Subject: Engine lathe for training and repair workshops

We equip vocational schools and plant maintenance shops. We need a conventional engine lathe, worked by hand, with a digital readout on all three slides. We expect to take 100 a year and can pay 9,000 euros each, ex works.

The work is one-off parts. Discs up to 300 mm diameter must turn over the bed, and shafts of 180 mm must clear the cross slide. Shafts up to 900 mm long go between centres, with at least 700 mm of carriage travel. Bar of 30 mm must pass through the spindle. Slender bars from 10 to 55 mm need support along their length. Our users also cut tapers 80 mm long and drill 80 mm deep in one stroke.

Speeds should run from 80 rpm or less to at least 1,800 rpm. The heaviest cut is 1,800 N on a 180 mm diameter. Feeds start at 0.06 mm a turn. Threads are 0.5 to 6 mm pitch and the usual inch threads from 8 to 40 per inch. The readout must show 0.01 mm. A bar turned over 300 mm must be parallel within 0.02 mm.

Our shops own chucks with D1-4 backs, MT5 centres for the spindle, MT3 drills and centres for the tailstock, and tools with 16 mm shanks. All of these must fit. The supply is 400 V three-phase.

Most users are trainees. They must be able to stop the spindle within 5 seconds from anywhere along the bed, with both hands busy. It must not start with the chuck unguarded, nor restart by itself after a power cut. EN ISO 23125 and EN 60204-1 apply.

Each machine gets a bay 2.2 m long and 1.0 m deep. Our lifting gear takes 650 kg.

The designer's answer:

**What the heaviest cut asks of the drive**

1,800 N on a 90 mm radius is 162 N m. At 70 rpm a 180 mm bar runs at 40 m/min, so the cut takes 1.2 kW. I choose a 1.5 kW, 1,400 rpm motor. At 70 rpm it gives 1,500 / 7.3 = 205 N m before losses. I design the tool's load path for 2,000 N.

**Main choices**

| Question | Chosen | Rejected, and why |
|---|---|---|
| Speed range | Eight geared speeds | Inverter with two ranges. 162 N m from a 10.2 N m motor needs 16:1, and at 2,800 rpm that range ends at 177 rpm. The range for 1,800 rpm is then 1.56:1, with 16 N m, or 0.3 kW, at 177 rpm. |
| Feed | Leadscrew for threads, feed rod for turning | Leadscrew alone. With the 40 and 50 change gears, its finest setting moves the carriage 0.4 mm a turn, and the brief asks for 0.06. |
| Stand | Two folded sheet pedestals | Cast pedestals. With 10 mm walls they weigh about 145 kg against 49 kg in 3 mm sheet, and they need patterns. Price and lifting limit both decide this. |
| Top slide's scale | Magnetic tape let into its underside | Glass scale. Its 20 x 32 section would stand out beside the slide. |

**Headstock: eight speeds from two sliding blocks**

Two SPZ belts (90:120) bring the input shaft to 1,050 rpm. Four sliding gears (19, 27, 37, 47) mesh with 65, 57, 47 and 37 on the layshaft. A second block on the spindle meshes at 65:43 or 20:88. The speeds are 70, 113, 188, 303, 464, 752, 1,250 and 2,016 rpm, changed at standstill.

The 20-tooth pinion is the hardest worked. Its tooth force is 205 / 0.088 = 2.3 kN. With module 2 and an 18 mm face, root stress is 2,330 / (18 x 2 x 0.32) = 200 MPa, which suits case-hardened 16MnCr5.

The spindle bore is 38 mm. At the front bearing the MT5 socket is up to 41.3 mm wide, so a 60 mm seat leaves 9.3 mm of wall; a 50 mm seat would leave under 5. Taper rollers 30212 and 30210 stand 243 mm apart. A 2,000 N cut 40 mm beyond the chuck loads the front one with 2,000 x 416 / 243 = 3.4 kN.

**Feeds, threads and jams**

The feed box has 2 x 4 x 4 settings. A set of eight change gears gives the metric pitches from 0.4 to 7 mm and, over a 127-tooth gear, inch threads from 4 to 56 per inch. In the apron, a 1:30 worm and two gear pairs bring the finest feed down to 0.052 mm.

Trainees will run into things. A ball clutch on the feed rod slips at an estimated 1.2 N m, which set screws adjust. A turn of the rod moves the carriage only 0.39 mm, so that is up to 19 kN at the rack before friction; the setting is to be tested. The balls need softer springs, set so that a stalled carriage pushes with little more than the load path's 2,000 N. A brass pin with two 2 mm necks protects the leadscrew: 2 x 3.14 mm² x 230 MPa x 7 mm = 10 N m. At the half nuts that is about 6 kN, three times what the tool's load path is designed for, so the necks must be thinned or that path recalculated for 6 kN. An interlock pin keeps feed and half nuts from engaging together.

**Bed and slides**

The carriage rides on the outer vee and flat, the tailstock on its own inner pair, so carriage wear doesn't move the tailstock. The tailstock's base also fits between the saddle's right wings.

The bed spans 1,095 mm between its feet. With a section of about 17 x 10⁶ mm⁴, 2,000 N at mid-span bends it 2,000 x 1,095³ / (48 x 115,000 x 17 x 10⁶) = 0.03 mm. That is downward, where it hardly changes the turned diameter.

The cross slide's top lies 99 mm under the axis. Its glass scale and cover stay below that face, so they cost no swing. The top slide swivels for tapers and travels 95 mm. Both rests have fingers with 28 mm of travel, which take bars from 8 to 64 mm.

**Stopping and starting safely**

A pedal bar fills the space between the pedestals, so a foot finds it along the carriage's travel. It cuts the motor and spreads two shoes in a drum inside the input pulley. The 9.6 kg chuck holds about 680 J at top speed. Stopping it in 5 s takes 2.5 N m at the drum, plus what gears, motor and work need.

The spindle lever must be pulled out of a gate before it turns. Emergency stop, end cover, pedal and chuck guard lie in one safety chain. The line contactor picks up only with the lever at off, so nothing restarts after a power cut.

**Materials and processes at 100 a year**

| Pieces | Material | Process, and what it asks |
|---|---|---|
| Bed | Cast iron GJL-300 | Cast on its side, stress-relieved, milled; ways hardened and ground. 1.1° draft, up to 6 mm stock |
| Headstock, feed box, saddle, apron, tailstock body, rests | Cast iron | Cast, then milled and bored |
| Cross slide, top slide, tailstock base, screw brackets | Cast iron | Milled from bar, which saves patterns |
| Spindle, chuck cams | 42CrMo4 | Turned, hardened, ground |
| Headstock gears | 16MnCr5 | Hobbed, case-hardened. The 37 and 47 stand 2 mm apart, too close for a hob to run out, so they are cut singly and keyed on a sleeve |
| Feed gears, shafts, screws | Mostly C45 | Turned, hobbed or threaded |
| Slide nuts, half nuts, worm wheel | Bronze CuSn12 | Milled or turned, tapped or hobbed |
| Pedestal walls, pan, guards, cabinet | Steel DC01 | Laser-cut, folded or rolled, powder-coated; no tooling |

**Bought parts**

Motor, belts, bearings, chuck, toolpost, brake shoes, handwheels, scales, roll-up rod covers and switchgear are catalogue items. At this volume none is worth making.

**Order of assembly**

1. Set up the pedestals with the pedal between them; add pan, bed and rack.
2. Hang the feed box. Build the headstock shaft by shaft, the spindle last, then hang the motor.
3. Fit saddle and apron, slide in the three rods, then fit the end block.
4. Fit slides, rests, tailstock, guards, readout and cabinet, then the wiring.
5. Fit brake rod, pulleys and belts. Fill with oil before the change gears hide the feed box's plug, then fit them and close the end cover.

Rack, feed box, end block and apron are dowelled through holes reamed in both pieces after alignment.

**Check against the brief**

| Target | Verdict |
|---|---|
| 300 mm discs | **Missed at the chuck.** The ways clear 330 mm, but the chuck guard's pivot rod allows only 274. From 46 mm in front of the chuck's face, the shut guard's rim allows about 220. Rod and rim must stand more than 150 mm from the axis |
| 180 mm over the cross slide | Met, 198 |
| 900 mm between centres | Met, 1,000 with a head centre standing out 64 |
| 700 mm carriage travel | Met, 779, with the steady off, the bed stop at the headstock, the tailstock at its far end and the tool drawn back |
| 30 mm bar | Met, 38 bore |
| Bars 10 to 55 mm supported | Met, 8 to 64 |
| 80 mm tapers; 80 mm drilling | Met, 95 and 87. The quill's stroke is 100, but a tanged MT3 drill, 94 mm long in the socket, seats only once the quill is 13 mm out |
| 80 to 1,800 rpm | Met, 70 to 2,016 |
| 1,800 N cut | Torque met, 205 N m before losses against 162; stiffness to be tested |
| Feeds and threads | Met, from 0.052 mm; 0.4 to 7 mm and 4 to 56 per inch |
| Readout 0.01 mm | Met, scales resolve 0.005 |
| Parallel within 0.02 mm | To be tested |
| D1-4, MT5, MT3, 16 mm shanks, 400 V | Met: three cams for studs on an 82.6 mm circle, sockets 44.4 and 23.8 mm wide at the mouth, toolpost drawn with a 16 mm tool, 400 V motor |
| Stop in 5 s from anywhere along the bed | **Missed with the tailstock at its far end.** Its handwheel is then about 300 mm beyond the pedal, so the foot must reach sideways. The pedal bar must be lengthened by a tread in front of the tail pedestal that reaches to below that handwheel, low enough for the cupboard door to open over it. The 5 s are to be tested |
| No start unguarded, no self-restart | Met in the circuit; to be tested |
| EN ISO 23125, EN 60204-1 | To be tested |
| Bay 2.2 x 1.0 m | Met, 1.92 x 0.83 with the tailstock at its end and a cupboard door open; the chip tray pulls out in front |
| 650 kg | Met on the design mass of 520; a piece-by-piece estimate is nearer 570, so the first machine is weighed |
| 9,000 euros | Not costed; parts and labour must be priced for 100 a year before release. Sheet stand, slides from bar and catalogue parts serve it |

Known trade-offs:

- The right-hand rod cover's box ends the carriage's travel, so a 900 mm shaft is turned end for end to finish it.
- At the full 1,000 mm the tailstock's base overhangs the bed by 33 mm.
- Set parallel, the top slide passes the tailstock only on work from about 26 mm diameter. On thinner work it must be swung.

I have yet to put the larger chuck guard, the longer pedal bar and the softer clutch springs into the model below. All three hold up its release, and so do the open choice on the leadscrew's pin and the costing.

design.py (build123d, millimetres) builds the pieces and their assembly, and ends with product, the parts list, where each made piece names the folder of its shop programs. Its other words: bodies: what moves as one, the first standing still; joins: how the copies of a body hold; joints: a tree, each at 0 in the pose drawn; stops: copies that meet at the end of a range; loops: pins that close a linkage; couples: gears, screws, belts and cables; followers: pushed along until they touch; springs: their two ends; order: each copy with the way it comes from, and how far; show: about six seconds of the product at work; yearly: how many are made in a year; spec: the ratings, loads, sizes and flows of such a product; drives: what moves each axis; tools: tool points with their payload; harnesses: wires and cables with their ends, holds and runs, cut to length; fills: oil, gas, sand, potting or vacuum in a vessel, not drawn; tolerances: datums, sizes and fits that matter, by piece. Part 1 of 12:

FILE: design.py
"""Geared-head engine lathe, 330 x 1000, with a three-axis readout.

Sizes, features, the pieces module by module, the order of assembly, the motions.
Turned pieces are built about their own z axis, the others about the origin of their module.
"""

from contextlib import contextmanager
from functools import partial
from itertools import accumulate, pairwise
from math import acos, asin, atan2, cos, degrees, dist, pi, radians, sin, sqrt, tan
from typing import NamedTuple

from build123d import *


RIGHT, LEFT, BACK, FRONT, UP, DOWN = (1, 0, 0), (-1, 0, 0), (0, 1, 0), (0, -1, 0), (0, 0, 1), (0, 0, -1)
ADD, CUT, KEEP = Mode.ADD, Mode.SUBTRACT, Mode.INTERSECT
CENTRE = (0, 0)


class Screws(NamedTuple):
    """Like screws: the way their heads look, and the points that the heads bear on."""

    kind: str
    d: int
    length: int
    way: tuple
    heads: list


KEYS = {4: (4, 2.5, 1.8), 5: (5, 3, 2.3), 6: (6, 3.5, 2.8), 8: (7, 4, 3.3)}  # DIN 6885, by width: height, depth in the shaft, depth in the hub


class Keyed(NamedTuple):
    """A round seat about z, with a parallel key on its +x side."""

    d: float
    width: int
    start: float
    length: int

    @property
    def end(self):
        return self.start + self.length

    @property
    def floor(self):
        return self.d / 2 - KEYS[self.width][1]

    @property
    def roof(self):
        return self.d / 2 + KEYS[self.width][2]


def polar(radius, angle, centre=CENTRE):
    return centre[0] + radius * cos(radians(angle)), centre[1] + radius * sin(radians(angle))


def heading(a, b):
    return degrees(atan2(b[1] - a[1], b[0] - a[0]))


def apex(a, from_a, b, from_b, side):
    """The point at these distances from a and b, left (1) or right (-1) of the line between them."""
    base = dist(a, b)
    return polar(from_a, heading(a, b) + side * degrees(acos((from_a**2 + base**2 - from_b**2) / (2 * from_a * base))), a)


def bolt_circle(d, count, start=0, centre=CENTRE):
    return [polar(d / 2, start + 360 * k / count, centre) for k in range(count)]


def centres(module, teeth, mate):
    return module * (teeth + mate) / 2


def meshed(a, teeth, phase, b, mate):
    """Angle of a tooth of the gear at b, in mesh with the gear at a that has a tooth at phase."""
    line = heading(a, b)
    return line + 180 + 180 / mate + (line - phase) * teeth / mate


# ---- Main sizes
AXIS_Z, CENTRE_HEIGHT = 1133, 170
BED_X, CARRIAGE_X, TAIL_X, STEADY_X, BED_STOP_X = 124, 1020, 1471, 740, 503
BED_Z = AXIS_Z - CENTRE_HEIGHT
PLATE_T, THIN, PANEL_T, THICK = 1.21, 1.52, 1.9, 3.04  # sheet gauges
FLOOR_T, HEAVY, MOTOR_PLATE_T = 6.35, 9.53, 12.7
PLAY, SPLINE_PLAY, TIGHT, OVERSIZE = 0.04, 0.12, 0.02, 0.03  # running fit, sliding fit of a hardened hub, press fit, largest reamer
BUSH_PLAY = PLAY + 2 * TIGHT  # of a journal in a bronze bush, whose bore closes as it is pressed in
K5, M5 = 0.008, 0.02  # ISO 286 seats of ball and of roller bearings
BACKLASH, DRAFT = 0.1, 1.1  # in modules, in degrees
CAST_STOCK, BED_STOCK = 3, 6  # for machining

# ---- Stand
PAN_L, PAN_W, PAN_RIM_Z, PAN_FLOOR_Z = 1820, 450, 720, 675
PEDESTAL_D, PEDESTAL_H, PEDESTAL_FLOOR_Z = 400, PAN_FLOOR_Z - THICK, 12
HEAD_PEDESTAL_X, HEAD_PEDESTAL_W, TAIL_PEDESTAL_X, TAIL_PEDESTAL_W = 15, 423, 1510, 293
KNEE_X = HEAD_PEDESTAL_X + HEAD_PEDESTAL_W
KNEE_W = TAIL_PEDESTAL_X - KNEE_X
HEAD_DOOR_W, TAIL_DOOR_W, DOOR_H, DOOR_D, DOOR_Z, DOOR_GAP = 302, 200, 398, 18, 321, 2.5
DOOR_PIVOT, DOOR_SWING, LATCH_IN, LATCH_PIVOT = (10, 9), 108, 54, 28
PLUG_Z, HEAD_PLUG_X, TAIL_PLUG_X, NAME_PLATE, RATING_PLATE = 628, 56, 48, (270, 600), (1660, 595)
HATCH_W, HATCH_H, HATCH_Z, REAR_PANEL_Z = 160, 240, 300, (56, 560)
ANGLE_LEG, ANGLE_T = 40, 4
TRAY_Z, TRAY_TOP, TRAY_Y, TRAY_D = 574, 650, -136, 336
PANEL_TOP, PANEL_H, PANEL_LEAN, PANEL_ROWS, PANEL_SCREW_IN = (-160, 531), 411, 10.5, (-30, -302), 22
PEDAL_PIVOT, PEDAL_REACH, PEDAL_D, PEDAL_SHAFT_D, PEDAL_SWING = (160, 112), 330, 50, 20, 7
PEDAL_BUSH_D, PEDAL_GAP, PEDAL_STOP_Y, PEDAL_STOP_D, CRANK_X, CRANK_W, CRANK_ROD_Y, CRANK_SPRING_Y = 25, 1, -120, 8, -327, 30, -60, -95

# ---- Bed, from the left end of its flat ways
BED_L, BED_W, BED_WALL_Y, BED_WALL, BED_GAP_Y = 1631, 185, 75, 12, 38
BED_SOLE, BED_FOOT_H, WAY_T, LIP_T = PAN_FLOOR_Z - BED_Z, 33, 13, 22
SADDLE_VEE, TAIL_VEE = (-75, 13), (50, 11)  # place and half width of the 90 degree vees
RACK_X, RACK_L, RACK_W, RACK_PITCH_Z = 300, 1280, 12, -27
ROD_Y, LEADSCREW_Z, FEED_ROD_Z, SWITCH_ROD_Z = -130, -64, -139, -201
LEADSCREW_D, LEADSCREW_PITCH, FEED_ROD_D, SWITCH_ROD_AF, ROD_END_D = 22, 3, 19, 14, 14
END_BLOCK_X, END_BLOCK_L = 1593, 40
MOTOR_PAD_Y, FEED_PAD_Y = 95, -82
BLIND_TOP, BLIND_LEAN, BLIND_W, BLIND_BOX_W, BLIND_BAR_W = (-135, 941), 26, 112, 65, 8
BLIND_BOX_X = (408, 1641)

# ---- Headstock, from the spindle axis at its left face; places across are (y, z)
HEAD_L, HEAD_FRONT, HEAD_BACK, HEAD_BOTTOM, HEAD_TOP, HEAD_WALL = 266, -199, 180, -182, 102, 14
GASKET_T, LID_T = 1, 15
LID_TOP = HEAD_TOP + GASKET_T + LID_T
NOSE_X, NOSE_FLANGE_D, NOSE_FLANGE_T, NOSE_D, NOSE_H, NOSE_ANGLE = 313, 117, 28, 63.513, 11, 7.125  # D1-4
STUD_CIRCLE, STUD_D, STUD_HOLE_D, CAM_D, CAM_OFFSET, CAM_ANGLES = 82.6, 15.9, 16.7, 17, 12, (65, 185, 305)  # D1-4
SPINDLE_BORE, MT5_D, MT5_TAPER, MT3_D, MT3_TAPER = 38, 44.399, 0.0526, 23.825, 0.0502
CHUCK_D, CHUCK_L, JAW_W, JAW_ANGLES = 160, 74, 20, (90, 210, 330)
# With the motor at 1400 rpm the two sliding blocks give 70, 113, 188, 303, 464, 752, 1250 and 2016 rpm.
HEAD_MODULE, SPEED_FACE, SPEED_STEP, RANGE_FACE, RANGE_STEP = 2, 12, 25, 18, 32
INPUT_TEETH, LAY_TEETH, LAY_GEAR_X = (19, 27, 37, 47), (65, 57, 47, 37), (164, 148, 37, 76)
SPEED_NOTCHES = (1, 2, -1, 0)  # the steps of the input block at which each pair meshes
HIGH_TEETH, BULL_TEETH, LOW_TEETH, BULL_X = 43, 88, 20, 180
TAKEOFF_TEETH, REVERSE_TEETH, TAKEOFF_X, TAKEOFF_FACE, REVERSE_STEP = 40, 24, 42, 10, 12
SPINDLE_SPLINE, HEAD_SPLINE, FEED_SPLINE = (58, 1.5, 36), (25, 1, 22), (16, 0.6, 24)  # diameter, module, teeth
LAYSHAFT = polar(centres(HEAD_MODULE, LAY_TEETH[0], HIGH_TEETH), -42)
INPUT = apex(CENTRE, 112, LAYSHAFT, centres(HEAD_MODULE, INPUT_TEETH[0], LAY_TEETH[0]), 1)
TAKEOFF = polar(centres(HEAD_MODULE, TAKEOFF_TEETH, TAKEOFF_TEETH), -124)
REVERSE_REACH = centres(HEAD_MODULE, TAKEOFF_TEETH, REVERSE_TEETH)
REVERSE_IDLER = apex(CENTRE, REVERSE_REACH, TAKEOFF, REVERSE_REACH, -1)
SHAFT_SHOULDERS, END_FLOAT, IDLER_SHOULDER = (22, 238), 2, 8
SELECTOR, REVERSE_KNOB = (157, 44), (46, -92)  # (x, z) on the front
RANGE_THROW, RANGE_NECK_D, SELECTOR_TEETH, SELECTOR_MODULE, SELECTOR_RACK_Y = 44, 22, 20, 1.5, (150, 162)
RANGE_LEAN = degrees(asin(RANGE_STEP / 2 / RANGE_THROW))
SPEED_NOTCH = degrees(2 * SPEED_STEP / (SELECTOR_TEETH * SELECTOR_MODULE))
FORK_ROD_D, RANGE_RODS, SPEED_RODS = 12, [(-146, 79), (-120, 79)], [(104, 79), (132, 79)]
BUTTON_Z, BUTTON_X, BUTTON_D = -147, (34, 92, 165, 230), 22
BUTTON_GROMMET = (-170, BUTTON_Z + 15)
HEAD_GLASS, HEAD_RATING_PLATE, HEAD_DRAIN, FILLER = (-84, -67), (-150, 40), (20, -134), (215, 120)
KNOB_SHAFT_D, KNOB_THROW, SHIFT_GROOVE, DETENT_BALL, DETENT_HOLE = 12, 28, 12, 6, 4
KNOB_DETENT_R, RANGE_DETENT_R, STOP_PIN_D, STOP_PIN_OUT, KNOB_SEAL_Z = 16, 38, 4, 5, -8
SHIFT_ROD, SHIFT_ROD_D = (-38, 27), 10  # from the axis of a sliding gear
REVERSE_ROD = (TAKEOFF[0] + SHIFT_ROD[0], TAKEOFF[1] - 36)
DETENT_RISE = sqrt(DETENT_BALL**2 - DETENT_HOLE**2) / 2

# ---- End drive, in the headstock's frame
MOTOR = (MOTOR_PAD_Y + MOTOR_PLATE_T + 90, -303)  # IEC 90L
MOTOR_X, MOTOR_PULLEY_D, INPUT_PULLEY_D, PULLEY_X, BELT_X = 2, 90, 120, -66, (-58, -46)  # SPZ
BELT_TAKE_UP = (-10, 20)  # how far the motor goes up to fit the belts, and down to tension them
DRUM_D, BRAKE_CAM_R, BRAKE_PIVOT_D, BRAKE_LEVER_L, BRAKE_ROD_X, BRAKE_ROD_D = 90, 36, 10, 40, -26, 8
BRAKE_CAM = polar(BRAKE_CAM_R, 0, INPUT)
BRAKE_EYE = polar(BRAKE_LEVER_L, 0, BRAKE_CAM)
CHANGE_MODULE, DRIVER_TEETH, IDLER_TEETH, INCH_TEETH, DRIVEN_TEETH, CHANGE_X, CHANGE_FACE = 1.5, 40, 120, 127, 50, -36, 12
SPARE_TEETH, GEAR_PEGS = ((63, 45), (55, 42), (52, 38)), [(90, -40), (200, -40), (146, 55)]  # the rest of the set, kept in the tail pedestal
QUADRANT_X, QUADRANT_CLAMP_R, QUADRANT_CLAMP_ANGLE = -12, 90, -25  # the clamp bolt is clear of the idler in every train
QUADRANT_SWING = (-19, 10)  # from where it stands with the 40 and the 50; the 63 is only ever the driven gear
COVER_D, COVER_BACK, COVER_BOTTOM, COVER_STUDS = 96, 270, -405, [(-160, -20), (62, -340)]
GUARD_GAP = 15  # the cables run between the belt guard and the castings
BED_GUARD_SCREWS, HEAD_GUARD_SCREWS = [Screws("Cap screw", 4, 25, LEFT, [(-GUARD_GAP - THIN, *place) for place in places]) for places in ([(40, -380), (40, -230)], [(160, -100)])]

# ---- Feed box, from the leadscrew axis at its left face
# With change gears 40 and 50 its 32 settings give feeds of 0.052 to 0.93 along and 0.014 to 0.26 across; swapped, up to 1.46 and 0.41.
# With the set of eight they give the ISO pitches from 0.4 to 7, and over the 127 the usual inch threads from 4 to 56 per inch.
FEED_FRONT, FEED_COVER_T, FEED_BACK, FEED_BOTTOM, FEED_TOP = HEAD_FRONT - ROD_Y, 13, FEED_PAD_Y - ROD_Y, -177, 50
FEED_WALL, FEED_WEB_X, FEED_MODULE, FEED_FACE, FEED_STEP, STAGE_STEP = 12, 192, 1.25, 8, 17, 20
BLOCK_TEETH, CONE_TEETH, CONE_X, OUTPUT_TEETH, OUTPUT_X, OUTPUT_STEP = (30, 45, 50, 54), (60, 45, 40, 36), (166, 88, 97, 157), 60, 206, 16
BLOCK_NOTCHES = (2, 1, 0, 3)  # the steps of a sliding block at which each pair meshes
BLOCK_X = [x - notch * FEED_STEP for notch, x in zip(BLOCK_NOTCHES, CONE_X)]
BLOCK_GROOVE = (BLOCK_X[3] + FEED_FACE, BLOCK_X[0])
STAGE_DRIVERS, STAGE_TEETH, STAGE_X, STAGE_NOTCHES = (30, 45), (60, 45), (22, 62), (0, 1)
CONE_SEAT, FAR_CONE_SEAT = [Keyed(24, 6, CONE_X[1] + x, 36) for x in (0, 40)]
BLOCK_SEAT, OUTPUT_SEAT = Keyed(24, 4, BLOCK_X[1] + 2, 25), Keyed(16, 4, OUTPUT_X + 2, 25)
FEED_CENTRES = centres(FEED_MODULE, BLOCK_TEETH[0], CONE_TEETH[0])
UPPER, MIDDLE, LOWER = CENTRE, (0, -FEED_CENTRES), (0, -2 * FEED_CENTRES)
FEED_OUT, SWITCH_IN = (0, FEED_ROD_Z - LEADSCREW_Z), (0, SWITCH_ROD_Z - LEADSCREW_Z)
FEED_GLASS, KNOB_X, KNOB_Z = (216, -68), (46, 149), (-18, -106)
FEED_INPUT = (ROD_Y, LEADSCREW_Z - CENTRE_HEIGHT - FEED_CENTRES)
CHANGE_IDLER = apex(TAKEOFF, centres(CHANGE_MODULE, DRIVER_TEETH, IDLER_TEETH), FEED_INPUT, centres(CHANGE_MODULE, IDLER_TEETH, DRIVEN_TEETH), 1)
SOCKET_X, SHEAR_PIN_X, COUPLING_END = 270, 280, 296
# The leadscrew is driven by a brass pin with two necks. They shear at about 10 Nm, which is 6 kN at the half nuts.
SHEAR_PIN_D, SHEAR_PIN_L, SHEAR_NECK_D, SHEAR_NECK_W = 4, 26, 2, 1.2
# The feed rod is driven by two sprung balls in its cross hole. They slip at about 1.2 Nm, which is 3 kN at the rack.
CLUTCH_D, CLUTCH_END, CLUTCH_ANGLE, CLUTCH_HOLE = 66, 293, 60, 5.5
CLUTCH_SINK = DETENT_RISE - sqrt(DETENT_BALL**2 - CLUTCH_HOLE**2) / 2  # its balls sit so much deeper than a detent's
BLOCK_PIN_X = [sum(BLOCK_GROOVE) / 2 + notch * FEED_STEP - KNOB_X[1] for notch in BLOCK_NOTCHES]
# Each knob: place, whether its crank points up or down, and its pin's places along x; the first is the one set.
FEED_KNOBS = {
    "output": ((KNOB_X[0], KNOB_Z[0]), 1, (-OUTPUT_STEP / 2, OUTPUT_STEP / 2)),
    "upper": ((KNOB_X[1], KNOB_Z[0]), 1, BLOCK_PIN_X[::-1]),
    "stage": ((KNOB_X[0], KNOB_Z[1]), -1, (-STAGE_STEP / 2, STAGE_STEP / 2)),
    "lower": ((KNOB_X[1], KNOB_Z[1]), -1, BLOCK_PIN_X),
}
REVERSER = (REVERSE_KNOB, 1, (-REVERSE_STEP, 0, REVERSE_STEP))

# ---- Carriage, from the flat ways under the cross screw; places on the apron are (x, z)
CARRIAGE_TRAVEL, CROSS_TRAVEL, TOP_TRAVEL = (-410, 369), (-85, 85), (-20, 75)
SADDLE_X, SADDLE_FRONT, SADDLE_BACK, SADDLE_TOP = (-112, 170), -205, 130, 36
APRON_TOP, APRON_BOTTOM, APRON_BACK, APRON_ROOM = -3, -143, -100, (-195, -112)
CROSS_W, CROSS_L, CROSS_TOP, CROSS_DOVETAIL, GIB_T = 120, 380, 71, (76, 16), 6
CROSS_SCREW, CROSS_SCREW_D, CROSS_NUT_Y, CROSS_NUT_L, CROSS_BRACKET_L, SLIDE_PITCH = (0, 32), 14, -30, 32, 79, 2
SWIVEL_Y, SWIVEL_D, SWIVEL_T, T_SLOT_R, SWIVEL_TOP, SWIVEL_X = -110, 120, 10, 45, 102, (-100, 85)
TOP_X, TOP_W, TOP_TOP, TOP_DOVETAIL = (-134, 105), 80, 135, (48, 12)
TOP_SCREW, TOP_SCREW_D, TOP_NUT_X, TOP_NUT_D, TOP_BRACKET_L = (0, 113), 12, 65, 22, 35
TOOLPOST_X, TOOLPOST_D, TOOLPOST_H, TOOL_X, TOOL_SHANK, TOOL_REACH = -40, 96, 52, -120, 16, 65
END_SEAT, DIAL_D, DIAL_L, WHEEL_SEAT_L = (12, 10), 52, 20, 14
INDEX_BORE, INDEX_L = 38, 8
DIAL_BORE, DIAL_GAP, DIAL_FLANGE, DIAL_SPRING_GAP = 24, 0.2, (32, 3), 2
FEED_JOURNAL, HEAD_JOURNAL, SPINDLE_SEATS = 12 + K5, 20 + K5, (50 + M5, 60 + M5)  # for bearings 6001, 6204, 30210 and 30212
# A turn of the handwheel moves the carriage 20, a division of its dial 0.5.
APRON_MODULE, HAND_TEETH, RACK_GEAR_TEETH, RACK_TEETH, RACK_SHIFT = 1.5, 17, 56, 14, 0.3
WHEEL_TEETH, FEED_PINION_TEETH, SLIDING_TEETH, CROSS_TEETH, WORM_D, WORM_L = 30, 26, (71, 27), 16, 30, 50
RACK_SHAFT = (-46, RACK_PITCH_Z - APRON_MODULE * (RACK_TEETH / 2 + RACK_SHIFT))
HAND_SHAFT = polar(centres(APRON_MODULE, HAND_TEETH, RACK_GEAR_TEETH), -121, RACK_SHAFT)
SLIDING_SHAFT = apex(RACK_SHAFT, centres(APRON_MODULE, RACK_GEAR_TEETH, SLIDING_TEETH[1]), CROSS_SCREW, centres(APRON_MODULE, SLIDING_TEETH[0], CROSS_TEETH), -1)
WHEEL_Z = FEED_ROD_Z + (WORM_D + APRON_MODULE * WHEEL_TEETH) / 2
WHEEL_SHAFT = (SLIDING_SHAFT[0] + sqrt(centres(APRON_MODULE, SLIDING_TEETH[0], FEED_PINION_TEETH) ** 2 - (SLIDING_SHAFT[1] - WHEEL_Z) ** 2), WHEEL_Z)
SLIDING_Y, SLIDING_FACE, SLIDING_STEP, SLIDING_D, FEED_THROW, HAND_BOSS_Y = -174, 8, 10, 16, 12, -240
FEED_BLOCK_X, FEED_BLOCK_D = (1, 59), 46
FEED_LEVER = (SADDLE_FRONT - FEED_BLOCK_D / 2, SLIDING_SHAFT[1] - FEED_THROW)  # (y, z)
HALF_NUT, HALF_NUT_L, HALF_NUT_FRONT, HALF_NUT_LIFT, HALF_NUT_PIN, HALF_NUT_SHAFT_D = (122, LEADSCREW_Z), 44, -148, 4, 18, 14
HALF_NUT_SWING = degrees(acos(HALF_NUT_PIN / (HALF_NUT_PIN + HALF_NUT_LIFT)))
INTERLOCK_Y, INTERLOCK_D, INTERLOCK_BORE_L, INTERLOCK_STEP = -200, 5, 170, 1
APRON_GLASS, THREAD_DIAL, BLIND_BRACKET_X, SWITCH_HUB_X, SWITCH_STOP_R, SWITCH_SWING = (131, -118), (215, -158), 244, 206, 20, 15
DIAL_PIVOT, DIAL_STOP_R = (-188, -34), 25.5  # (y, z) of the screw that the thread dial swings on
POST, POST_X, POST_Y, POST_TOP, ARM_FRONT = 40, 102, 200, 524, -110
SHIELD_X, SHIELD_W, SHIELD_ROOF, SHIELD_H, SHIELD_LEAN, SHIELD_SWING, HINGE_X = -19, 298, 112, 245, 26, 140, (-104, 80)
FOLLOW_X, REST_T, FINGER_D, FINGER_L = -44, 28, 16, 62
STEADY_FINGERS, STEADY_BOSS_R, FOLLOW_FINGERS, FOLLOW_BOSS_R, STEADY_HINGE = (90, 210, 330), 104, (90, 0), 120, (92, 155)

# ---- Tailstock, from the flat ways under its nose
TAIL_L, TAIL_BASE_X, TAIL_BASE_Y, TAIL_SPLIT, TAIL_BARREL_W, TAIL_OFFSET = 197, (50, 211), (-52, 64), 29, 60, 10
QUILL_D, QUILL_OUT, QUILL_L, QUILL_TRAVEL, QUILL_SCREW_D, QUILL_KEY_X, TAIL_CAP_L = 33, 8, 197, 100, 14, 15, 12
QUILL_LOCK, TAIL_CLAMP, TAIL_ECCENTRIC, TAIL_TENON_X, TAIL_LEVER_Y = (38, 148), (96, 85), 2, 150, 52

# ---- Guards, readout and cabinet
HOOD_X, HOOD_L, HOOD_CENTRE, HOOD_R, HOOD_PIVOT, HOOD_SWING, HOOD_STOP_R = 272, 164, (0, 60), 138, (116, 84), 80, 16
SPLASH_X, SPLASH_BACK, SPLASH_TOP, SPLASH_SEAM, SPLASH_KNEE, SPLASH_LIP = (450, 1762), 330, 1236, 1102, 975, 20
READOUT_POST, READOUT_POST_H, READOUT_W, READOUT_H, READOUT_D, READOUT_TURN, READOUT_LEAN = (83, 50), 104, 246, 205, 44, 42, 10
CABINET_W, CABINET_H, CABINET_D, CABINET_Z = 256, 280, 140, -38
CABLE_D, LEAD_D = 7, 5

# ---- Origins of the modules
WORLD = Location()
BED = Pos(BED_X, 0, BED_Z)
HEAD = Pos(BED_X, 0, AXIS_Z)
FEED = BED * Pos(0, ROD_Y, LEADSCREW_Z)
CARRIAGE = Pos(CARRIAGE_X, 0, BED_Z)
COMPOUND = CARRIAGE * Pos(0, SWIVEL_Y, 0)
TAIL = Pos(TAIL_X, 0, BED_Z)
STEADY = Pos(STEADY_X, 0, BED_Z)
BED_STOP = Pos(BED_STOP_X, 0, BED_Z)
PEDAL = Pos(KNEE_X, *PEDAL_PIVOT)
PANEL = Pos(KNEE_X + KNEE_W / 2, *PANEL_TOP) * Rot(PANEL_LEAN, 0, 0)
BLIND = Pos(0, *BLIND_TOP) * Rot(-BLIND_LEAN, 0, 0)

# ---- Materials and finishes
IRON, BED_IRON, MILD, SHEET, C45, ALLOY = "cast iron", "cast iron GJL-300", "mild steel S235", "steel DC01", "steel C45", "alloy steel 42CrMo4"
GEAR_STEEL, FREE_STEEL, BRONZE, ALUMINIUM = "case-hardening steel 16MnCr5", "free-cutting steel 11SMnPb30", "bronze CuSn12", "aluminium 5052-H32"
BLUE, WHITE, BLACK, RED = "#0874b0 paint", "#e2e1df paint", "black paint", "#d23a34 plastic"
BRIGHT, CHROME, BLACKENED = "steel", "chrome", "blackened steel"


# ======== Features


def outline(points):
    """A sketch through corners (u, v), or (u, v, radius) where they are rounded."""
    with BuildSketch() as sketch:
        Polygon(*[point[:2] for point in points], align=None)
        for u, v, *radius in points:
            if any(radius):
                fillet(sketch.vertices().sort_by_distance((u, v, 0))[0], radius[0])
    return sketch.sketch


def rect(u0, u1, v0, v1, radius=0):
    return [(u0, v0, radius), (u1, v0, radius), (u1, v1, radius), (u0, v1, radius)]


def centred(width, height, radius=0, at=CENTRE):
    return rect(at[0] - width / 2, at[0] + width / 2, at[1] - height / 2, at[1] + height / 2, radius)


def discs(places, d):
    with BuildSketch() as sketch:
        with Locations(*places):
            Circle(d / 2)
    return sketch.sketch


def slot(a, b, width):
    with BuildSketch() as sketch:
        with Locations(((a[0] + b[0]) / 2, (a[1] + b[1]) / 2)):
            SlotCenterToCenter(dist(a, b), width, rotation=heading(a, b))
    return sketch.sketch


def arc_slot(centre, radius, start, size, width):
    with BuildSketch() as sketch:
        with BuildLine(mode=Mode.PRIVATE):
            path = CenterArc(centre, radius, start, size)
        SlotArc(path, width)
    return sketch.sketch


def sector(centre, inner, outer, start, end):
    with BuildSketch() as sketch:
        with BuildLine():
            for radius in (inner, outer):
                CenterArc(centre, radius, start, end - start)
            for angle in (start, end):
                Line(polar(inner, angle, centre), polar(outer, angle, centre))
        make_face()
    return sketch.sketch


def hexagon(across_flats):
    return bolt_circle(across_flats / cos(pi / 6), 6)


def flats(d, across, over=0):
    """A round seat with two driving flats."""
    with BuildSketch() as sketch:
        Circle((d + over) / 2)
        Rectangle(2 * d, across + min(over, 0), mode=KEEP)
    return sketch.sketch


def involute(module, teeth, phase=0, shift=0, backlash=BACKLASH, angle=20):
    """A spur gear, one of its teeth at the angle phase."""
    pressure = radians(angle)
    pitch = module * teeth / 2
    base, tip, root = pitch * cos(pressure), pitch + module * (1 + shift), pitch - module * (1.25 - shift)
    start = max(base, root)

    def half(radius):
        roll = acos(min(base / radius, 1))
        return degrees((pi / 2 + 2 * shift * tan(pressure) - backlash / 2) / teeth + tan(pressure) - pressure - tan(roll) + roll)

    edges = []
    for k in range(teeth):
        middle = phase + 360 * k / teeth
        for side in (-1, 1):
            edges.append(Edge.make_three_point_arc(*[polar(r, middle + side * half(r)) for r in (start, 0.6 * start + 0.4 * tip, tip)]))
            if start > root:
                edges.append(Edge.make_line(*[polar(r, middle + side * half(r)) for r in (root, start)]))
        edges.append(Edge.make_three_point_arc(*[polar(tip, middle + side * half(tip)) for side in (-1, 0, 1)]))
        edges.append(Edge.make_three_point_arc(*[polar(root, middle + a) for a in (half(root), 180 / teeth, 360 / teeth - half(root))]))
    return Face(Wire(edges))


def gear_rim(module, teeth, start, width, phase=0, *pointed):
    """Spur teeth along z. Their ends that slide into mesh, UP or DOWN, are pointed: two 45 degree facets meet on the pitch circle and run out above the root."""
    prism("Z", involute(module, teeth, phase), start, start + width)
    for way in pointed:
        with BuildPart(mode=Mode.PRIVATE) as chip:
            block(-1.2 * module, 1.5 * module, -1.25 * module, 1.25 * module, -2 * module, 2 * module)
            point = chip.part
            for side in (-1, 1):
                point = split(point, Plane(CENTRE, z_dir=Vector(polar(1, side * 45)) + way), Keep.BOTTOM, Mode.PRIVATE)
            add(point, mode=CUT)
        with Locations((0, 0, start + width * (way == UP))), PolarLocations(module * teeth / 2, teeth, phase):
            add(chip.part, mode=CUT)


def helical_teeth(module, teeth, phase, helix, middle, width, angle=20, shift=0):
    """A right-hand helical gear about z; in its middle plane a tooth stands at the angle phase."""
    twist = degrees(2 * width * tan(radians(helix)) / (module * teeth))
    section = Pos(0, 0, middle - width / 2) * involute(module, teeth, phase - twist / 2, shift, angle=angle)
    add(Solid.extrude_linear_with_rotation(section, (0, 0, middle - width / 2), (0, 0, width), twist))


def spline_teeth(d, module, teeth, under=0):
    """An involute spline with 25 degree flanks; the shaft's diameters and teeth are smaller by under."""
    return {"module": module, "teeth": teeth, "shift": (d - under) / module / 2 - teeth / 2 - 1, "backlash": under / module / 2, "angle": 25}


def spline(sizes):
    return involute(**spline_teeth(*sizes, SPLINE_PLAY))


def minor_d(sizes):
    """Of a splined hub; it clears the fillets that the hob leaves in the shaft's roots."""
    return round(sizes[0] - 3.6 * sizes[1], 1)


def splined_bore(sizes, pressed=False):
    with BuildSketch() as sketch:
        add(involute(**spline_teeth(*sizes, SPLINE_PLAY + TIGHT if pressed else 0)))
        Circle(minor_d(sizes) / 2)
    return sketch.sketch


def keyed_bore(seat):
    with BuildSketch() as sketch:
        Circle(seat.d / 2)
        Rectangle(seat.roof, seat.width, align=(Align.MIN, Align.CENTER))
    return sketch.sketch


def key_slot(seat):
    prism("X", slot((0, seat.start + seat.width / 2), (0, seat.end - seat.width / 2), seat.width), seat.floor, seat.roof, CUT)


def keyed_seat(seat, start, end):
    """A gear is pressed on here, over its key."""
    boss("Z", seat.d + TIGHT, start, end)
    key_slot(seat)


def rack_teeth(module, u0, u1, pitch_v, gap_u):
    """Corners of teeth that point down, from u0 to u1, with a gap at gap_u."""
    pitch, slope = pi * module, tan(radians(20))
    half = pitch / 4 + BACKLASH * module / 2
    gap = [(-half - module * slope, -module), (-half + 1.25 * module * slope, 1.25 * module)]
    gap += [(-u, v) for u, v in gap[::-1]]
    counts = range(-int((gap_u - u0) / pitch - 0.5), int((u1 - gap_u) / pitch - 0.5) + 1)
    return [(u0, pitch_v - module), *[(gap_u + k * pitch + u, pitch_v + v) for k in counts for u, v in gap], (u1, pitch_v - module)]


def folded(path, t):
    """Section of a sheet that lies left of the path, bent with an inside radius of one thickness."""
    ways = [heading(a, b) for a, b in zip(path, path[1:])]
    near, far = [path[0]], [polar(t, ways[0] + 90, path[0])]
    for corner, before, after in zip(path[1:], ways, ways[1:]):
        turn = (after - before + 180) % 360 - 180
        near.append((*corner, 2 * t if turn > 0 else t))
        far.append((*polar(t / cos(radians(turn / 2)), before + 90 + turn / 2, corner), t if turn > 0 else 2 * t))
    return [*near, path[-1], polar(t, ways[-1] + 90, path[-1]), *far[::-1]]


def stepped(start, *steps, bore=0, edge=0.5):
    """Profile (r, z) of a shaft from start through steps (diameter, up to z), with chamfered ends."""
    corners, z = [], start
    for d, end in steps:
        corners += [(d / 2, z), (d / 2, end)]
        z = end
    first, last = corners[0][0], corners[-1][0]
    return [(bore / 2, start), (first - edge, start), (first, start + edge), *corners[1:-1], (last, z - edge), (last - edge, z), (bore / 2, z)]


def vee(way, clear=0):
    """The groove that rides on, or clears, a vee of the bed, with a relief at its root."""
    y, half = way[0], way[1] + clear
    return [(y - half - 1, -1), (y + half + 1, -1), (y + 2.5, half - 2.5), (y + 2.5, half - 1), (y - 2.5, half - 1), (y - 2.5, half - 2.5)]


def dovetail(width, height, z, gib=0, clear=0):
    """A 60 degree dovetail standing on z, wider at +u by the room for a gib."""
    slope = tan(radians(30))
    foot, top = width / 2 - height * slope, width / 2 + clear * slope
    return [(-foot, z), (foot + gib, z), (top + gib, z + height + clear), (-top, z + height + clear)]


def prism(axis, section, a, b, mode=ADD):
    """Extrudes a section from a to b. Across X it is drawn in (y, z), across Y in (x, z), across Z in (x, y)."""
    plane, way = {"X": (Plane.YZ.offset(a), RIGHT), "Y": (Plane.XZ.offset(-a), BACK), "Z": (Plane.XY.offset(a), UP)}[axis]
    extrude(plane * (outline(section) if isinstance(section, list) else section), b - a, dir=way, mode=mode)


def drafted(axis, section, a, b, parting=0):
    """A prism for a casting: it has this section at the parting, and draft from there to a and to b."""
    plane, way = {"X": (Plane.YZ.offset(parting), 1), "Y": (Plane.XZ.offset(-parting), -1), "Z": (Plane.XY.offset(parting), 1)}[axis]
    face, halves = (outline(section) if isinstance(section, list) else section).face(), []
    for height in sorted({way * (a - parting), way * (b - parting)} - {0}):
        half = Solid.extrude_taper(face, (0, 0, abs(height)), DRAFT)
        halves.append(plane * (half if height > 0 else half.mirror(Plane.XY)))
    return halves[0] + halves[1] if halves[1:] else halves[0]


def rounded_off(solid, radius, way, side=None):
    """Rounds the edges of a prism across y that run that way, farthest from its parting; with side, only the top or bottom ones."""
    edges = [edge for edge in solid.edges().group_by(lambda edge: round(abs(edge.center().Y), 1))[-1] if abs(edge.tangent_at().dot(Vector(way))) > 0.999]
    return solid.fillet(radius, [edge for edge in edges if not side or (edge.center() - solid.center()).dot(Vector(side)) > 0])


def block(x0, x1, y0, y1, z0, z1, mode=ADD):
    prism("Z", rect(x0, x1, y0, y1), z0, z1, mode)


def boss(axis, d, a, b, *places):
    prism(axis, discs(places or [CENTRE], d), a, b)


def hole(axis, d, a, b, *places):
    prism(axis, discs(places or [CENTRE], d), a, b, CUT)


def turned(profile, mode=ADD, at=WORLD):
    revolve(at * (Plane.XZ * outline(profile)), Axis(at), mode=mode)


def cone(flank, mode=ADD):
    turned([(0, flank[0][1]), *flank, (0, flank[1][1])], mode)


def morse_socket(d, taper, mouth, length):
    return [(d / 2, mouth), ((d - abs(length) * taper) / 2, mouth + length)]


def drill(places, d, depth, mode=CUT):
    """Flat-bottomed holes, each down the z axis of its place."""
    with Locations(*places):
        Cylinder(d / 2, depth, align=(Align.CENTER, Align.CENTER, Align.MAX), mode=mode)


def blind_hole(place, d, depth):
    """Down the z axis of the place, ending in the drill's point."""
    turned([(0, 0), (d / 2, 0), (d / 2, -depth), (0, -depth - 0.3 * d)], CUT, place)


def tray(length, width, depth, t):
    """A sheet about the origin with four flanges folded up, and reliefs at the corners."""
    u, v = length / 2, width / 2
    prism("Y", folded([(-u, depth), (-u, 0), (u, 0), (u, depth)], t), 2 * t - v, v - 2 * t)
    prism("X", folded([(-v, depth), (-v, 0), (v, 0), (v, depth)], t), 2 * t - u, u - 2 * t)
    for side in (-1, 1):
        block(-u, u, side * v, side * (v - t), 2.5 * t, depth)
        block(side * u, side * (u - t), t + 0.2 - v, v - t - 0.2, 2.5 * t, depth)


def tray_corners(length, width, t):
    return [Pos(x, y, t) * Rot(0, 0, 90 * k) for k, (x, y, _) in enumerate(centred(length - 2 * t, width - 2 * t))]


def corner_seal(length, t, leg):
    """A fillet that shuts the seam and the relief of a tray's corner from inside."""
    with BuildPart() as part:
        block(0, leg, 0, leg, 0, length)
        fillet([edge for edge in part.edges().group_by(Axis.Z)[0] if edge.center().length < leg], t)
        prism("Z", [CENTRE, (leg, 0), (0, leg)], 0, length, KEEP)
    return part.part


def along(point, way, turn=0):
    """The place of a piece whose z axis points that way."""
    across = Vector(BACK) if abs(way[0]) > 1e-6 else Vector(RIGHT)
    across -= Vector(way).normalized() * across.dot(Vector(way).normalized())
    return Location(Plane(point, x_dir=across, z_dir=way)) * Rot(0, 0, turn)


def lengthwise(place=CENTRE, x=0, turn=0):
    """On an axis along the bed through (y, z)."""
    return along((x, *place), RIGHT, turn)


def crosswise(place, y=0, turn=0):
    """On an axis toward the operator through (x, z)."""
    return along((place[0], y, place[1]), FRONT, turn)


def radial(radius, angle, z, rise=0):
    """On a turned piece, pointing outward."""
    return Rot(0, 0, angle) * Pos(radius, 0, z) * Rot(0, 90 - rise, 0)


# ======== The list of pieces, and standard parts

PIECES, MAKERS = {}, {}


def title(function):
    return function.__name__.removeprefix("make_").replace("_", " ").capitalize()


def made(material, finish=BRIGHT, **more):
    def listed(function):
        PIECES[title(function)] = {"folder": function.__name__.removeprefix("make_"), "material": material, "finish": finish, **more}
        MAKERS[title(function)] = function
        return function

    return listed


def bought(name, finish, grams, material="steel", **more):
    def listed(function):
        PIECES[title(function)] = {"bought": name, "finish": finish, "material": material, "grams": grams, **more}
        MAKERS[title(function)] = function
        return function

    return listed


PITCH = {3: 0.5, 4: 0.7, 5: 0.8, 6: 1, 8: 1.25, 10: 1.5, 12: 1.75}
CLEARANCE = {3: 3.4, 4: 4.5, 5: 5.5, 6: 6.6, 8: 9, 10: 11, 12: 13.5}
CAP_HEAD = {3: (5.5, 2.5), 4: (7, 3), 5: (8.5, 4), 6: (10, 5), 8: (13, 6), 10: (16, 8), 12: (18, 10)}  # diameter, key
BUTTON_HEAD = {3: (5.7, 2), 4: (7.6, 2.5), 5: (9.5, 3), 6: (10.5, 4), 8: (14, 5)}  # diameter, key
HEX_HEAD = {4: (7, 2.8, 3.2), 5: (8, 3.5, 4.7), 6: (10, 4, 5.2), 8: (13, 5.3, 6.8), 10: (16, 6.4, 8.4), 12: (18, 7.5, 10.8)}  # flats, head, nut
STANDARDS = {"Cap screw": "ISO4762", "Button screw": "ISO7380", "Hex bolt": "ISO4017", "Set screw": "ISO4026", "Nut": "ISO4032", "Thin nut": "ISO4035"}
BEARINGS = {  # kind, bore, outside, width, outside of the inner ring
    "6001": ("BEARING", 12, 28, 8, 17.1),
    "6204": ("BEARING", 20, 47, 14, 28.6),
    "30210": ("tapered roller bearing", 50, 90, 21.75, 68),
    "30212": ("tapered roller bearing", 60, 110, 23.75, 82),
    "51101": ("thrust ball bearing", 12, 26, 9, 25.6),
}
THRUST_L, O_RING_CORD = BEARINGS["51101"][3], 1.5
CIRCLIPS = {12: (11.5, 1, 1.7), 35: (33, 1.5, 3.9), 75: (72, 2.5, 7)}  # DIN 471, by shaft: groove, thickness, radial width


def thread(male, d, start, end, pitch=None):
    """A listed thread between two points, or two heights on the z axis."""
    start, end = (point if isinstance(point, tuple) else (0, 0, point) for point in (start, end))
    return {"male": male, "d": d, "pitch": pitch or PITCH[d], "from": start, "to": end}


def seats(screws):
    return [along(head, screws.way) for head in screws.heads]


def through(screws, depth, sunk=0, at=WORLD):
    """Clearance holes under the heads, and counterbores over them."""
    places = [at * seat for seat in seats(screws)]
    drill(places, CLEARANCE[screws.d], depth)
    if sunk:
        drill([place * Pos(0, 0, sunk) for place in places], CAP_HEAD[screws.d][0] + 1.5, sunk)


def tapped(screws, at=WORLD, thin_wall=False):
    """Three pitches past the screws' tips; two in a thin wall, for a bottoming tap."""
    drill([at * seat for seat in seats(screws)], screws.d, screws.length + (2 if thin_wall else 3) * PITCH[screws.d])


def dowelled(dowels, sunk=0, at=WORLD):
    """Reamed holes for dowels, and a wider way in over them."""
    places = [at * seat for seat in seats(dowels)]
    drill(places, dowels.d, dowels.length + 2)
    if sunk:
        drill([place * Pos(0, 0, sunk) for place in places], dowels.d + 2, sunk)


def threads_for(screws, grip):
    """The tapped holes of a bought unit that lies so far under the heads."""
    return [thread(False, screws.d, *[tuple(Vector(head) - Vector(screws.way) * k) for k in (grip, screws.length + 1)]) for head in screws.heads]


def make_screw(kind, d, length):
    tip = min(0.12 * d, 0.6)
    with BuildPart() as part:
        turned([(0, 0), (d / 2, 0), (d / 2, tip - length), (d / 2 - tip, -length), (0, -length)])
        if kind == "Cap screw":
            head, key = CAP_HEAD[d]
            turned([(0, 0), (head / 2, 0), (head / 2, 0.9 * d), (head / 2 - 0.1 * d, d), (0, d)])
            prism("Z", hexagon(key), 0.45 * d, d, CUT)
        elif kind == "Button screw":
            head, key = BUTTON_HEAD[d]
            turned([(0, 0), (head / 2, 0), (head / 2, 0.55 * d, 0.45 * d), (0, 0.55 * d)])
            prism("Z", hexagon(key), 0.2 * d, d, CUT)
        elif kind == "Hex bolt":
            prism("Z", hexagon(HEX_HEAD[d][0]), 0, HEX_HEAD[d][1])
        else:
            prism("Z", hexagon(d / 2), -min(0.65 * d, length / 2), 0, CUT)
    return part.part


def make_nut(kind, d):
    with BuildPart() as part:
        prism("Z", hexagon(HEX_HEAD[d][0]), 0, HEX_HEAD[d][2] if kind == "Nut" else d / 2)
        hole("Z", d, 0, d)
    return part.part


def make_dowel(d, length):
    return lathe_piece(stepped(0, (d, length), edge=d / 10))


def make_key(width, length):
    return flat_piece(slot(((width - length) / 2, 0), ((length - width) / 2, 0), width), KEYS[width][0])


def make_circlip(d):
    groove, t, width = CIRCLIPS[d]
    eyes = [polar(groove / 2 + 0.8 * width, side * degrees(2.2 * width / groove)) for side in (-1, 1)]
    with BuildPart() as part:
        prism("Z", sector(CENTRE, groove / 2, groove / 2 + width, heading(CENTRE, eyes[1]), 360 + heading(CENTRE, eyes[0])), 0, t)
        boss("Z", 1.4 * width, 0, t, *eyes)
        hole("Z", 1.4 * t, 0, t, *eyes)
    return part.part


def circlip_groove(d, z, way):
    """From the face at z, which the circlip bears on, up (1) or down (-1) the shaft."""
    groove, t, _ = CIRCLIPS[d]
    turned(rect(groove / 2, d / 2 + 1, *sorted((z, z + way * (t + 0.1)))), CUT)


def make_o_ring(bore):
    with BuildPart() as part:
        Torus((bore + O_RING_CORD) / 2, O_RING_CORD / 2)
    return part.part


def o_ring_groove(d, z):
    """In a shaft that turns in a bore d; it squeezes the ring by a fifth."""
    turned(rect(d / 2 - 0.8 * O_RING_CORD, d / 2, z - 1.1, z + 1.1), CUT)


BONDED_SEALS = {8: (8.7, 13, 1), 12: (12.7, 18, 1.5)}  # steel washers with a rubber lip, by screw: bore, outside, thickness


def bowed_washer(d, bore, t, gap):
    """A spring washer for this gap, drawn 0.2 into what it presses on."""
    rise = gap + 0.2 - t
    radius = (d**2 / 4 + rise**2) / (2 * rise)
    with BuildPart() as part:
        boss("Z", d, 0, 2 * gap)
        hole("Z", bore, 0, 2 * gap)
        prism("Y", sector((0, rise - radius), radius, radius + t, 60, 120), -d, d, KEEP)
    return part.part


def make_bearing(number, ring):
    kind, bore, outside, width, split = BEARINGS[number]
    if kind.startswith("thrust"):
        return ring_piece(split, bore, width / 3, 2 * width / 3) if ring == "inner" else ring_piece(outside, bore + 1, 2 * width / 3)
    return ring_piece(split, bore, width) if ring == "inner" else ring_piece(outside, split + 0.1, width)


def lathe_piece(profile):
    with BuildPart() as part:
        turned(profile)
    return part.part


def ring_piece(d, bore, length, start=0):
    with BuildPart() as part:
        boss("Z", d, start, start + length)
        hole("Z", bore, start, start + length)
    return part.part


def flat_piece(section, t, *openings):
    with BuildPart() as part:
        prism("Z", section, 0, t)
        for opening in openings:
            prism("Z", opening, 0, t, CUT)
    return part.part


def gear_piece(module, rims, bore, *hubs):
    """Rims (teeth, from, width, phase, pointed ends) and hubs (diameter, from, to) round a bore of any section."""
    with BuildPart() as part:
        for d, start, end in hubs:
            boss("Z", d, start, end)
        for rim in rims:
            gear_rim(module, *rim)
        box = part.part.bounding_box()
        prism("Z", bore, box.min.Z, box.max.Z, CUT)
    return part.part


def entering(notches, k, fixed=False):
    """The ends by which gear k of a sliding block, or its fixed mate, comes into mesh."""
    ends = (DOWN, UP) if fixed else (UP, DOWN)
    return [end for end, limit in zip(ends, (min(notches), max(notches))) if notches[k] != limit]


def plain(d):
    return discs([CENTRE], d)


LEVER_STUD_L = 8
LEVER_THREAD = thread(True, 8, 0, -LEVER_STUD_L)


def lever_piece(length, root_d, tip_d):
    """A tapered lever with an M8 stud under its root."""
    return lathe_piece([(0, -LEVER_STUD_L), (4, -LEVER_STUD_L), (4, 0), (root_d / 2, 0), (tip_d / 2, length, tip_d / 4), (0, length)])


def stalk_piece(length):
    """A lever rod with an M8 stud at each end."""
    return lathe_piece(stepped(-LEVER_STUD_L, (8, 0), (10, length), (8, length + 10)))


def stalk_threads(length):
    return [LEVER_THREAD, thread(True, 8, length, length + 10)]


def lever_seat(place, d=13):
    """A spot face and a tapped hole M8 for a lever."""
    drill([place * Pos(0, 0, 12)], d, 12)
    drill([place], 8, 12)


def thrust_seats(axis, a, b, place):
    """A bore with a pocket for a thrust bearing at each end; the one at b stands 0.5 proud."""
    way, (_, bore, outside, *_) = 1 if b > a else -1, BEARINGS["51101"]
    hole(axis, bore + OVERSIZE, *sorted((a, b)), place)
    hole(axis, outside, *sorted((a, a + way * THRUST_L)), place)
    hole(axis, outside, *sorted((b, b - way * (THRUST_L - 0.5))), place)


def groove_span(screw_d, z):
    return z - screw_d / 2 - 0.05, z + screw_d / 2 + 0.05


def keeper_groove(screw_d, root, angle, swing, z):
    """Takes the tip of a set screw that stands at angle; the screw keeps the shaft in, and the groove's flats end its swing."""
    first, last = angle - swing[1] + 2, angle - swing[0] - 2
    corners = [polar(2 * root, first - 90, polar(root, first)), polar(4 * root, first), polar(4 * root, last), polar(2 * root, last + 90, polar(root, last))]
    prism("Z", [*corners, (*polar(root / cos(radians(last - first) / 2), (first + last) / 2), root)], *groove_span(screw_d, z), CUT)


def seat_thread(place):
    return [thread(False, 8, tuple(place.position), tuple((place * Pos(0, 0, -12)).position))]


END_WASHER_T, END_HOLE_L = 1.6, 18


@bought("washer ISO 7093 M6", BLACKENED, 3)
def make_end_washer():
    return ring_piece(18, 6.4, END_WASHER_T)


@made(FREE_STEEL)
def make_bearing_spacer():  # between the inner rings of an idler's bearings, so that its screw doesn't load the balls
    return lathe_piece(stepped(0, (17, IDLER_SHOULDER), bore=12.1, edge=0.3))


SIGHT_GLASS, SIGHT_D = "oil sight glass M20x1.5", 16


@bought(SIGHT_GLASS, "#77777a steel", 12, "aluminium", threads=[thread(True, 20, 0, -9, 1.5)])
def make_sight_glass():
    return lathe_piece(stepped(-9, (20, 0), (25, 4), bore=SIGHT_D, edge=1))


@bought(SIGHT_GLASS, "clear", 2, "glass")
def make_sight_window():
    return flat_piece(plain(SIGHT_D), 3)


@bought("screw plug DIN 908 M16x1.5", BLACKENED, 22, threads=[thread(True, 16, 0, -10, 1.5)])
def make_oil_plug():
    with BuildPart() as part:
        turned(stepped(-10, (16, 0), (21, 3)))
        prism("Z", hexagon(8), -4, 3, CUT)
    return part.part


@bought("filler plug with breather M16x1.5", BLACKENED, 20, threads=[thread(True, 16, 0, -10, 1.5)])
def make_breather_plug():
    with BuildPart() as part:
        add(make_oil_plug())
        hole("Z", 2, -10, 0)
    return part.part


@bought("press-in ball oiler 6", "brass", 1, "brass")
def make_oiler():
    return lathe_piece([(0, -6), (3, -6), (3, 0), (4, 0), (4, 1), (1.5, 1), (0, 0.3)])


@bought("shaft seal 12x28x7", "black rubber", 6, "rubber NBR")
def make_shaft_seal():
    return lip_seal(12, 28)


def lip_seal(bore, d):
    lip, rim = bore / 2, d / 2
    return lathe_piece([(lip, 0), (rim, 0), (rim, 7), (rim - 2, 7), (rim - 2, 2), (lip + 2, 2), (lip + 2, 5), (lip, 5)])


@bought("ball knob DIN 319 32 M8", RED, 22, "bakelite", threads=[thread(False, 8, 0, 12)])
def make_ball_knob():
    return ball_knob(32)


@bought("ball knob DIN 319 40 M8", RED, 42, "bakelite", threads=[thread(False, 8, 0, 12)])
def make_large_ball_knob():
    return ball_knob(40)


LIMIT_SWITCH, LIMIT_T, LIMIT_STROKE = "limit switch 30 x 16 x 50 with plunger and lead, 24 V 3 A", 16, 3
LIMIT_SCREWS = Screws("Cap screw", 4, 25, RIGHT, [(LIMIT_T / 2, y, -28) for y in (-10, 10)])
LIMIT_LEAD = along((0, -15, -58), FRONT)


@bought(LIMIT_SWITCH, "black plastic", 70, "zinc")
def make_limit_switch():  # from the tip of its plunger
    with BuildPart() as part:
        prism("X", rect(-15, 15, -66, -16, 2), -LIMIT_T / 2, LIMIT_T / 2)
        boss("Z", 12, -16, -8)
        hole("Z", 8.1, -20 - LIMIT_STROKE, 0)
        through(LIMIT_SCREWS, LIMIT_T)
    return part.part


@bought(LIMIT_SWITCH, BRIGHT, 8)
def make_limit_plunger():
    return lathe_piece([(0, -20), (4, -20), (4, 0, 3.5), (0, 0)])


@bought("sealing grommet 10 for cable 5", "black rubber", 1, "rubber NBR")
def make_grommet():
    return lathe_piece(stepped(-5, (10, 0), (14, 2), bore=LEAD_D))


def ball_knob(d):
    with BuildPart() as part:
        with Locations((0, 0, d / 2 - 2)):
            Sphere(d / 2)
        hole("Z", d, -3, 0)
        hole("Z", 8, 0, 12)
    return part.part


# ======== Stand

BED_FEET = {"head": (56, 297), "tail": (1530,)}
FOOT_BOLTS = Screws("Cap screw", 12, 45, UP, [(x, y, BED_SOLE + BED_FOOT_H) for row in BED_FEET.values() for x in row for y in (-98, 98)])
PANEL_SCREWS = Screws("Button screw", 8, 16, FRONT, [(side * (KNEE_W / 2 - PANEL_SCREW_IN), 0, z) for side in (-1, 1) for z in PANEL_ROWS])
LATCH_SCREWS = Screws("Button screw", 4, 6, BACK, [(0, THIN, z) for z in (-30, 2)])
SPLASH_FOOT = (PAN_W / 2 - THICK, PAN_RIM_Z + 4)
SPLASH_SCREWS = Screws("Button screw", 8, 16, BACK, [(x, PAN_W / 2, PAN_FLOOR_Z + 18) for x in range(490, 1700, 400)])
HATCH_HOLES = [corner[:2] for corner in centred(HATCH_W + 14, HATCH_H + 14)]

HATCH_SCREWS = Screws("Button screw", 5, 10, BACK, [(x, PEDESTAL_D / 2 + PLATE_T, HATCH_Z + z) for x, z in HATCH_HOLES])
REAR_PANEL_SCREWS = Screws("Button screw", 6, 8, BACK, [(x, PEDESTAL_D / 2 + PLATE_T, z) for x in (KNEE_X - 22, TAIL_PEDESTAL_X + 22) for z in (80, 310, 540)])
BRAKE_ROD_PASS, ROD_PASS_D = (BED_X + BRAKE_ROD_X - 4, 149), 46


def levellers(width):
    return [(x, side * (PEDESTAL_D / 2 - 35)) for x in (35, width - 35) for side in (-1, 1)]


def pedestal_front(width, door_w, plug_x):
    """Front and right side of a pedestal, with the door's opening."""
    prism("Z", folded([(0, -PEDESTAL_D / 2), (width, -PEDESTAL_D / 2), (width, PEDESTAL_D / 2)], THICK), 0, PEDESTAL_H)
    prism("Y", centred(door_w + 2 * DOOR_GAP, DOOR_H + 2 * DOOR_GAP, 2, (width / 2, DOOR_Z)), -PEDESTAL_D / 2, 0, CUT)
    hole("Y", 12, -PEDESTAL_D / 2, 0, (plug_x, PLUG_Z))


def pedestal_back(x, width):
    """Back and left side of a pedestal, with the hatch."""
    prism("Z", folded([(width - THICK, PEDESTAL_D / 2), (0, PEDESTAL_D / 2), (0, THICK - PEDESTAL_D / 2)], THICK), 0, PEDESTAL_H)
    prism("Y", centred(HATCH_W, HATCH_H, 10, (width / 2, HATCH_Z)), 0, PEDESTAL_D / 2, CUT)
    tapped(HATCH_SCREWS, Pos(width / 2, 0))
    tapped(REAR_PANEL_SCREWS, Pos(-x, 0))


def pedestal_inside(width):
    return rect(THICK, width - THICK, THICK - PEDESTAL_D / 2, PEDESTAL_D / 2 - THICK, 4)


def foot_holes(pedestal_x, end):
    return discs([(BED_X + x - pedestal_x, y) for x, y, _ in FOOT_BOLTS.heads if x in BED_FEET[end]], FOOT_BOLTS.d)


def pedestal_floor(width, *openings):
    anchors = [(width / 2, y) for y in (-120, 120)]
    return flat_piece(pedestal_inside(width), FLOOR_T, discs(levellers(width), 12), discs(anchors, 14), *openings)


@made(SHEET, BLUE)
def make_head_pedestal_front():
    stop_y, stop_z = PEDAL_PIVOT[0] + PEDAL_STOP_Y, PEDAL_PIVOT[1]
    drop = PEDAL_STOP_Y * sin(radians(PEDAL_SWING + 3))  # in reserve for the wear of the linings
    with BuildPart() as part:
        pedestal_front(HEAD_PEDESTAL_W, HEAD_DOOR_W, HEAD_PLUG_X)
        hole("X", PEDAL_BUSH_D, 0, HEAD_PEDESTAL_W, PEDAL_PIVOT)
        prism("X", rect(stop_y - 10, stop_y + 10, stop_z + drop - PEDAL_STOP_D / 2, stop_z + PEDAL_STOP_D / 2, 2), 0, HEAD_PEDESTAL_W, CUT)  # the pedal's stops
    return part.part


@made(SHEET, BLUE)
def make_head_pedestal_back():
    with BuildPart() as part:
        pedestal_back(HEAD_PEDESTAL_X, HEAD_PEDESTAL_W)
    return part.part


@made(MILD, BLUE)
def make_head_pedestal_top():
    rod_hole = discs([(BRAKE_ROD_PASS[0] - HEAD_PEDESTAL_X, BRAKE_ROD_PASS[1])], ROD_PASS_D)
    return flat_piece(pedestal_inside(HEAD_PEDESTAL_W), HEAVY, foot_holes(HEAD_PEDESTAL_X, "head"), rod_hole)


PEDAL_SPRING = (KNEE_X + CRANK_X + CRANK_W / 2, PEDAL_PIVOT[0] + CRANK_SPRING_Y, PEDESTAL_FLOOR_Z + FLOOR_T)
PEDAL_SPRING_L = PEDAL_PIVOT[1] - 9 - PEDAL_SPRING[2]
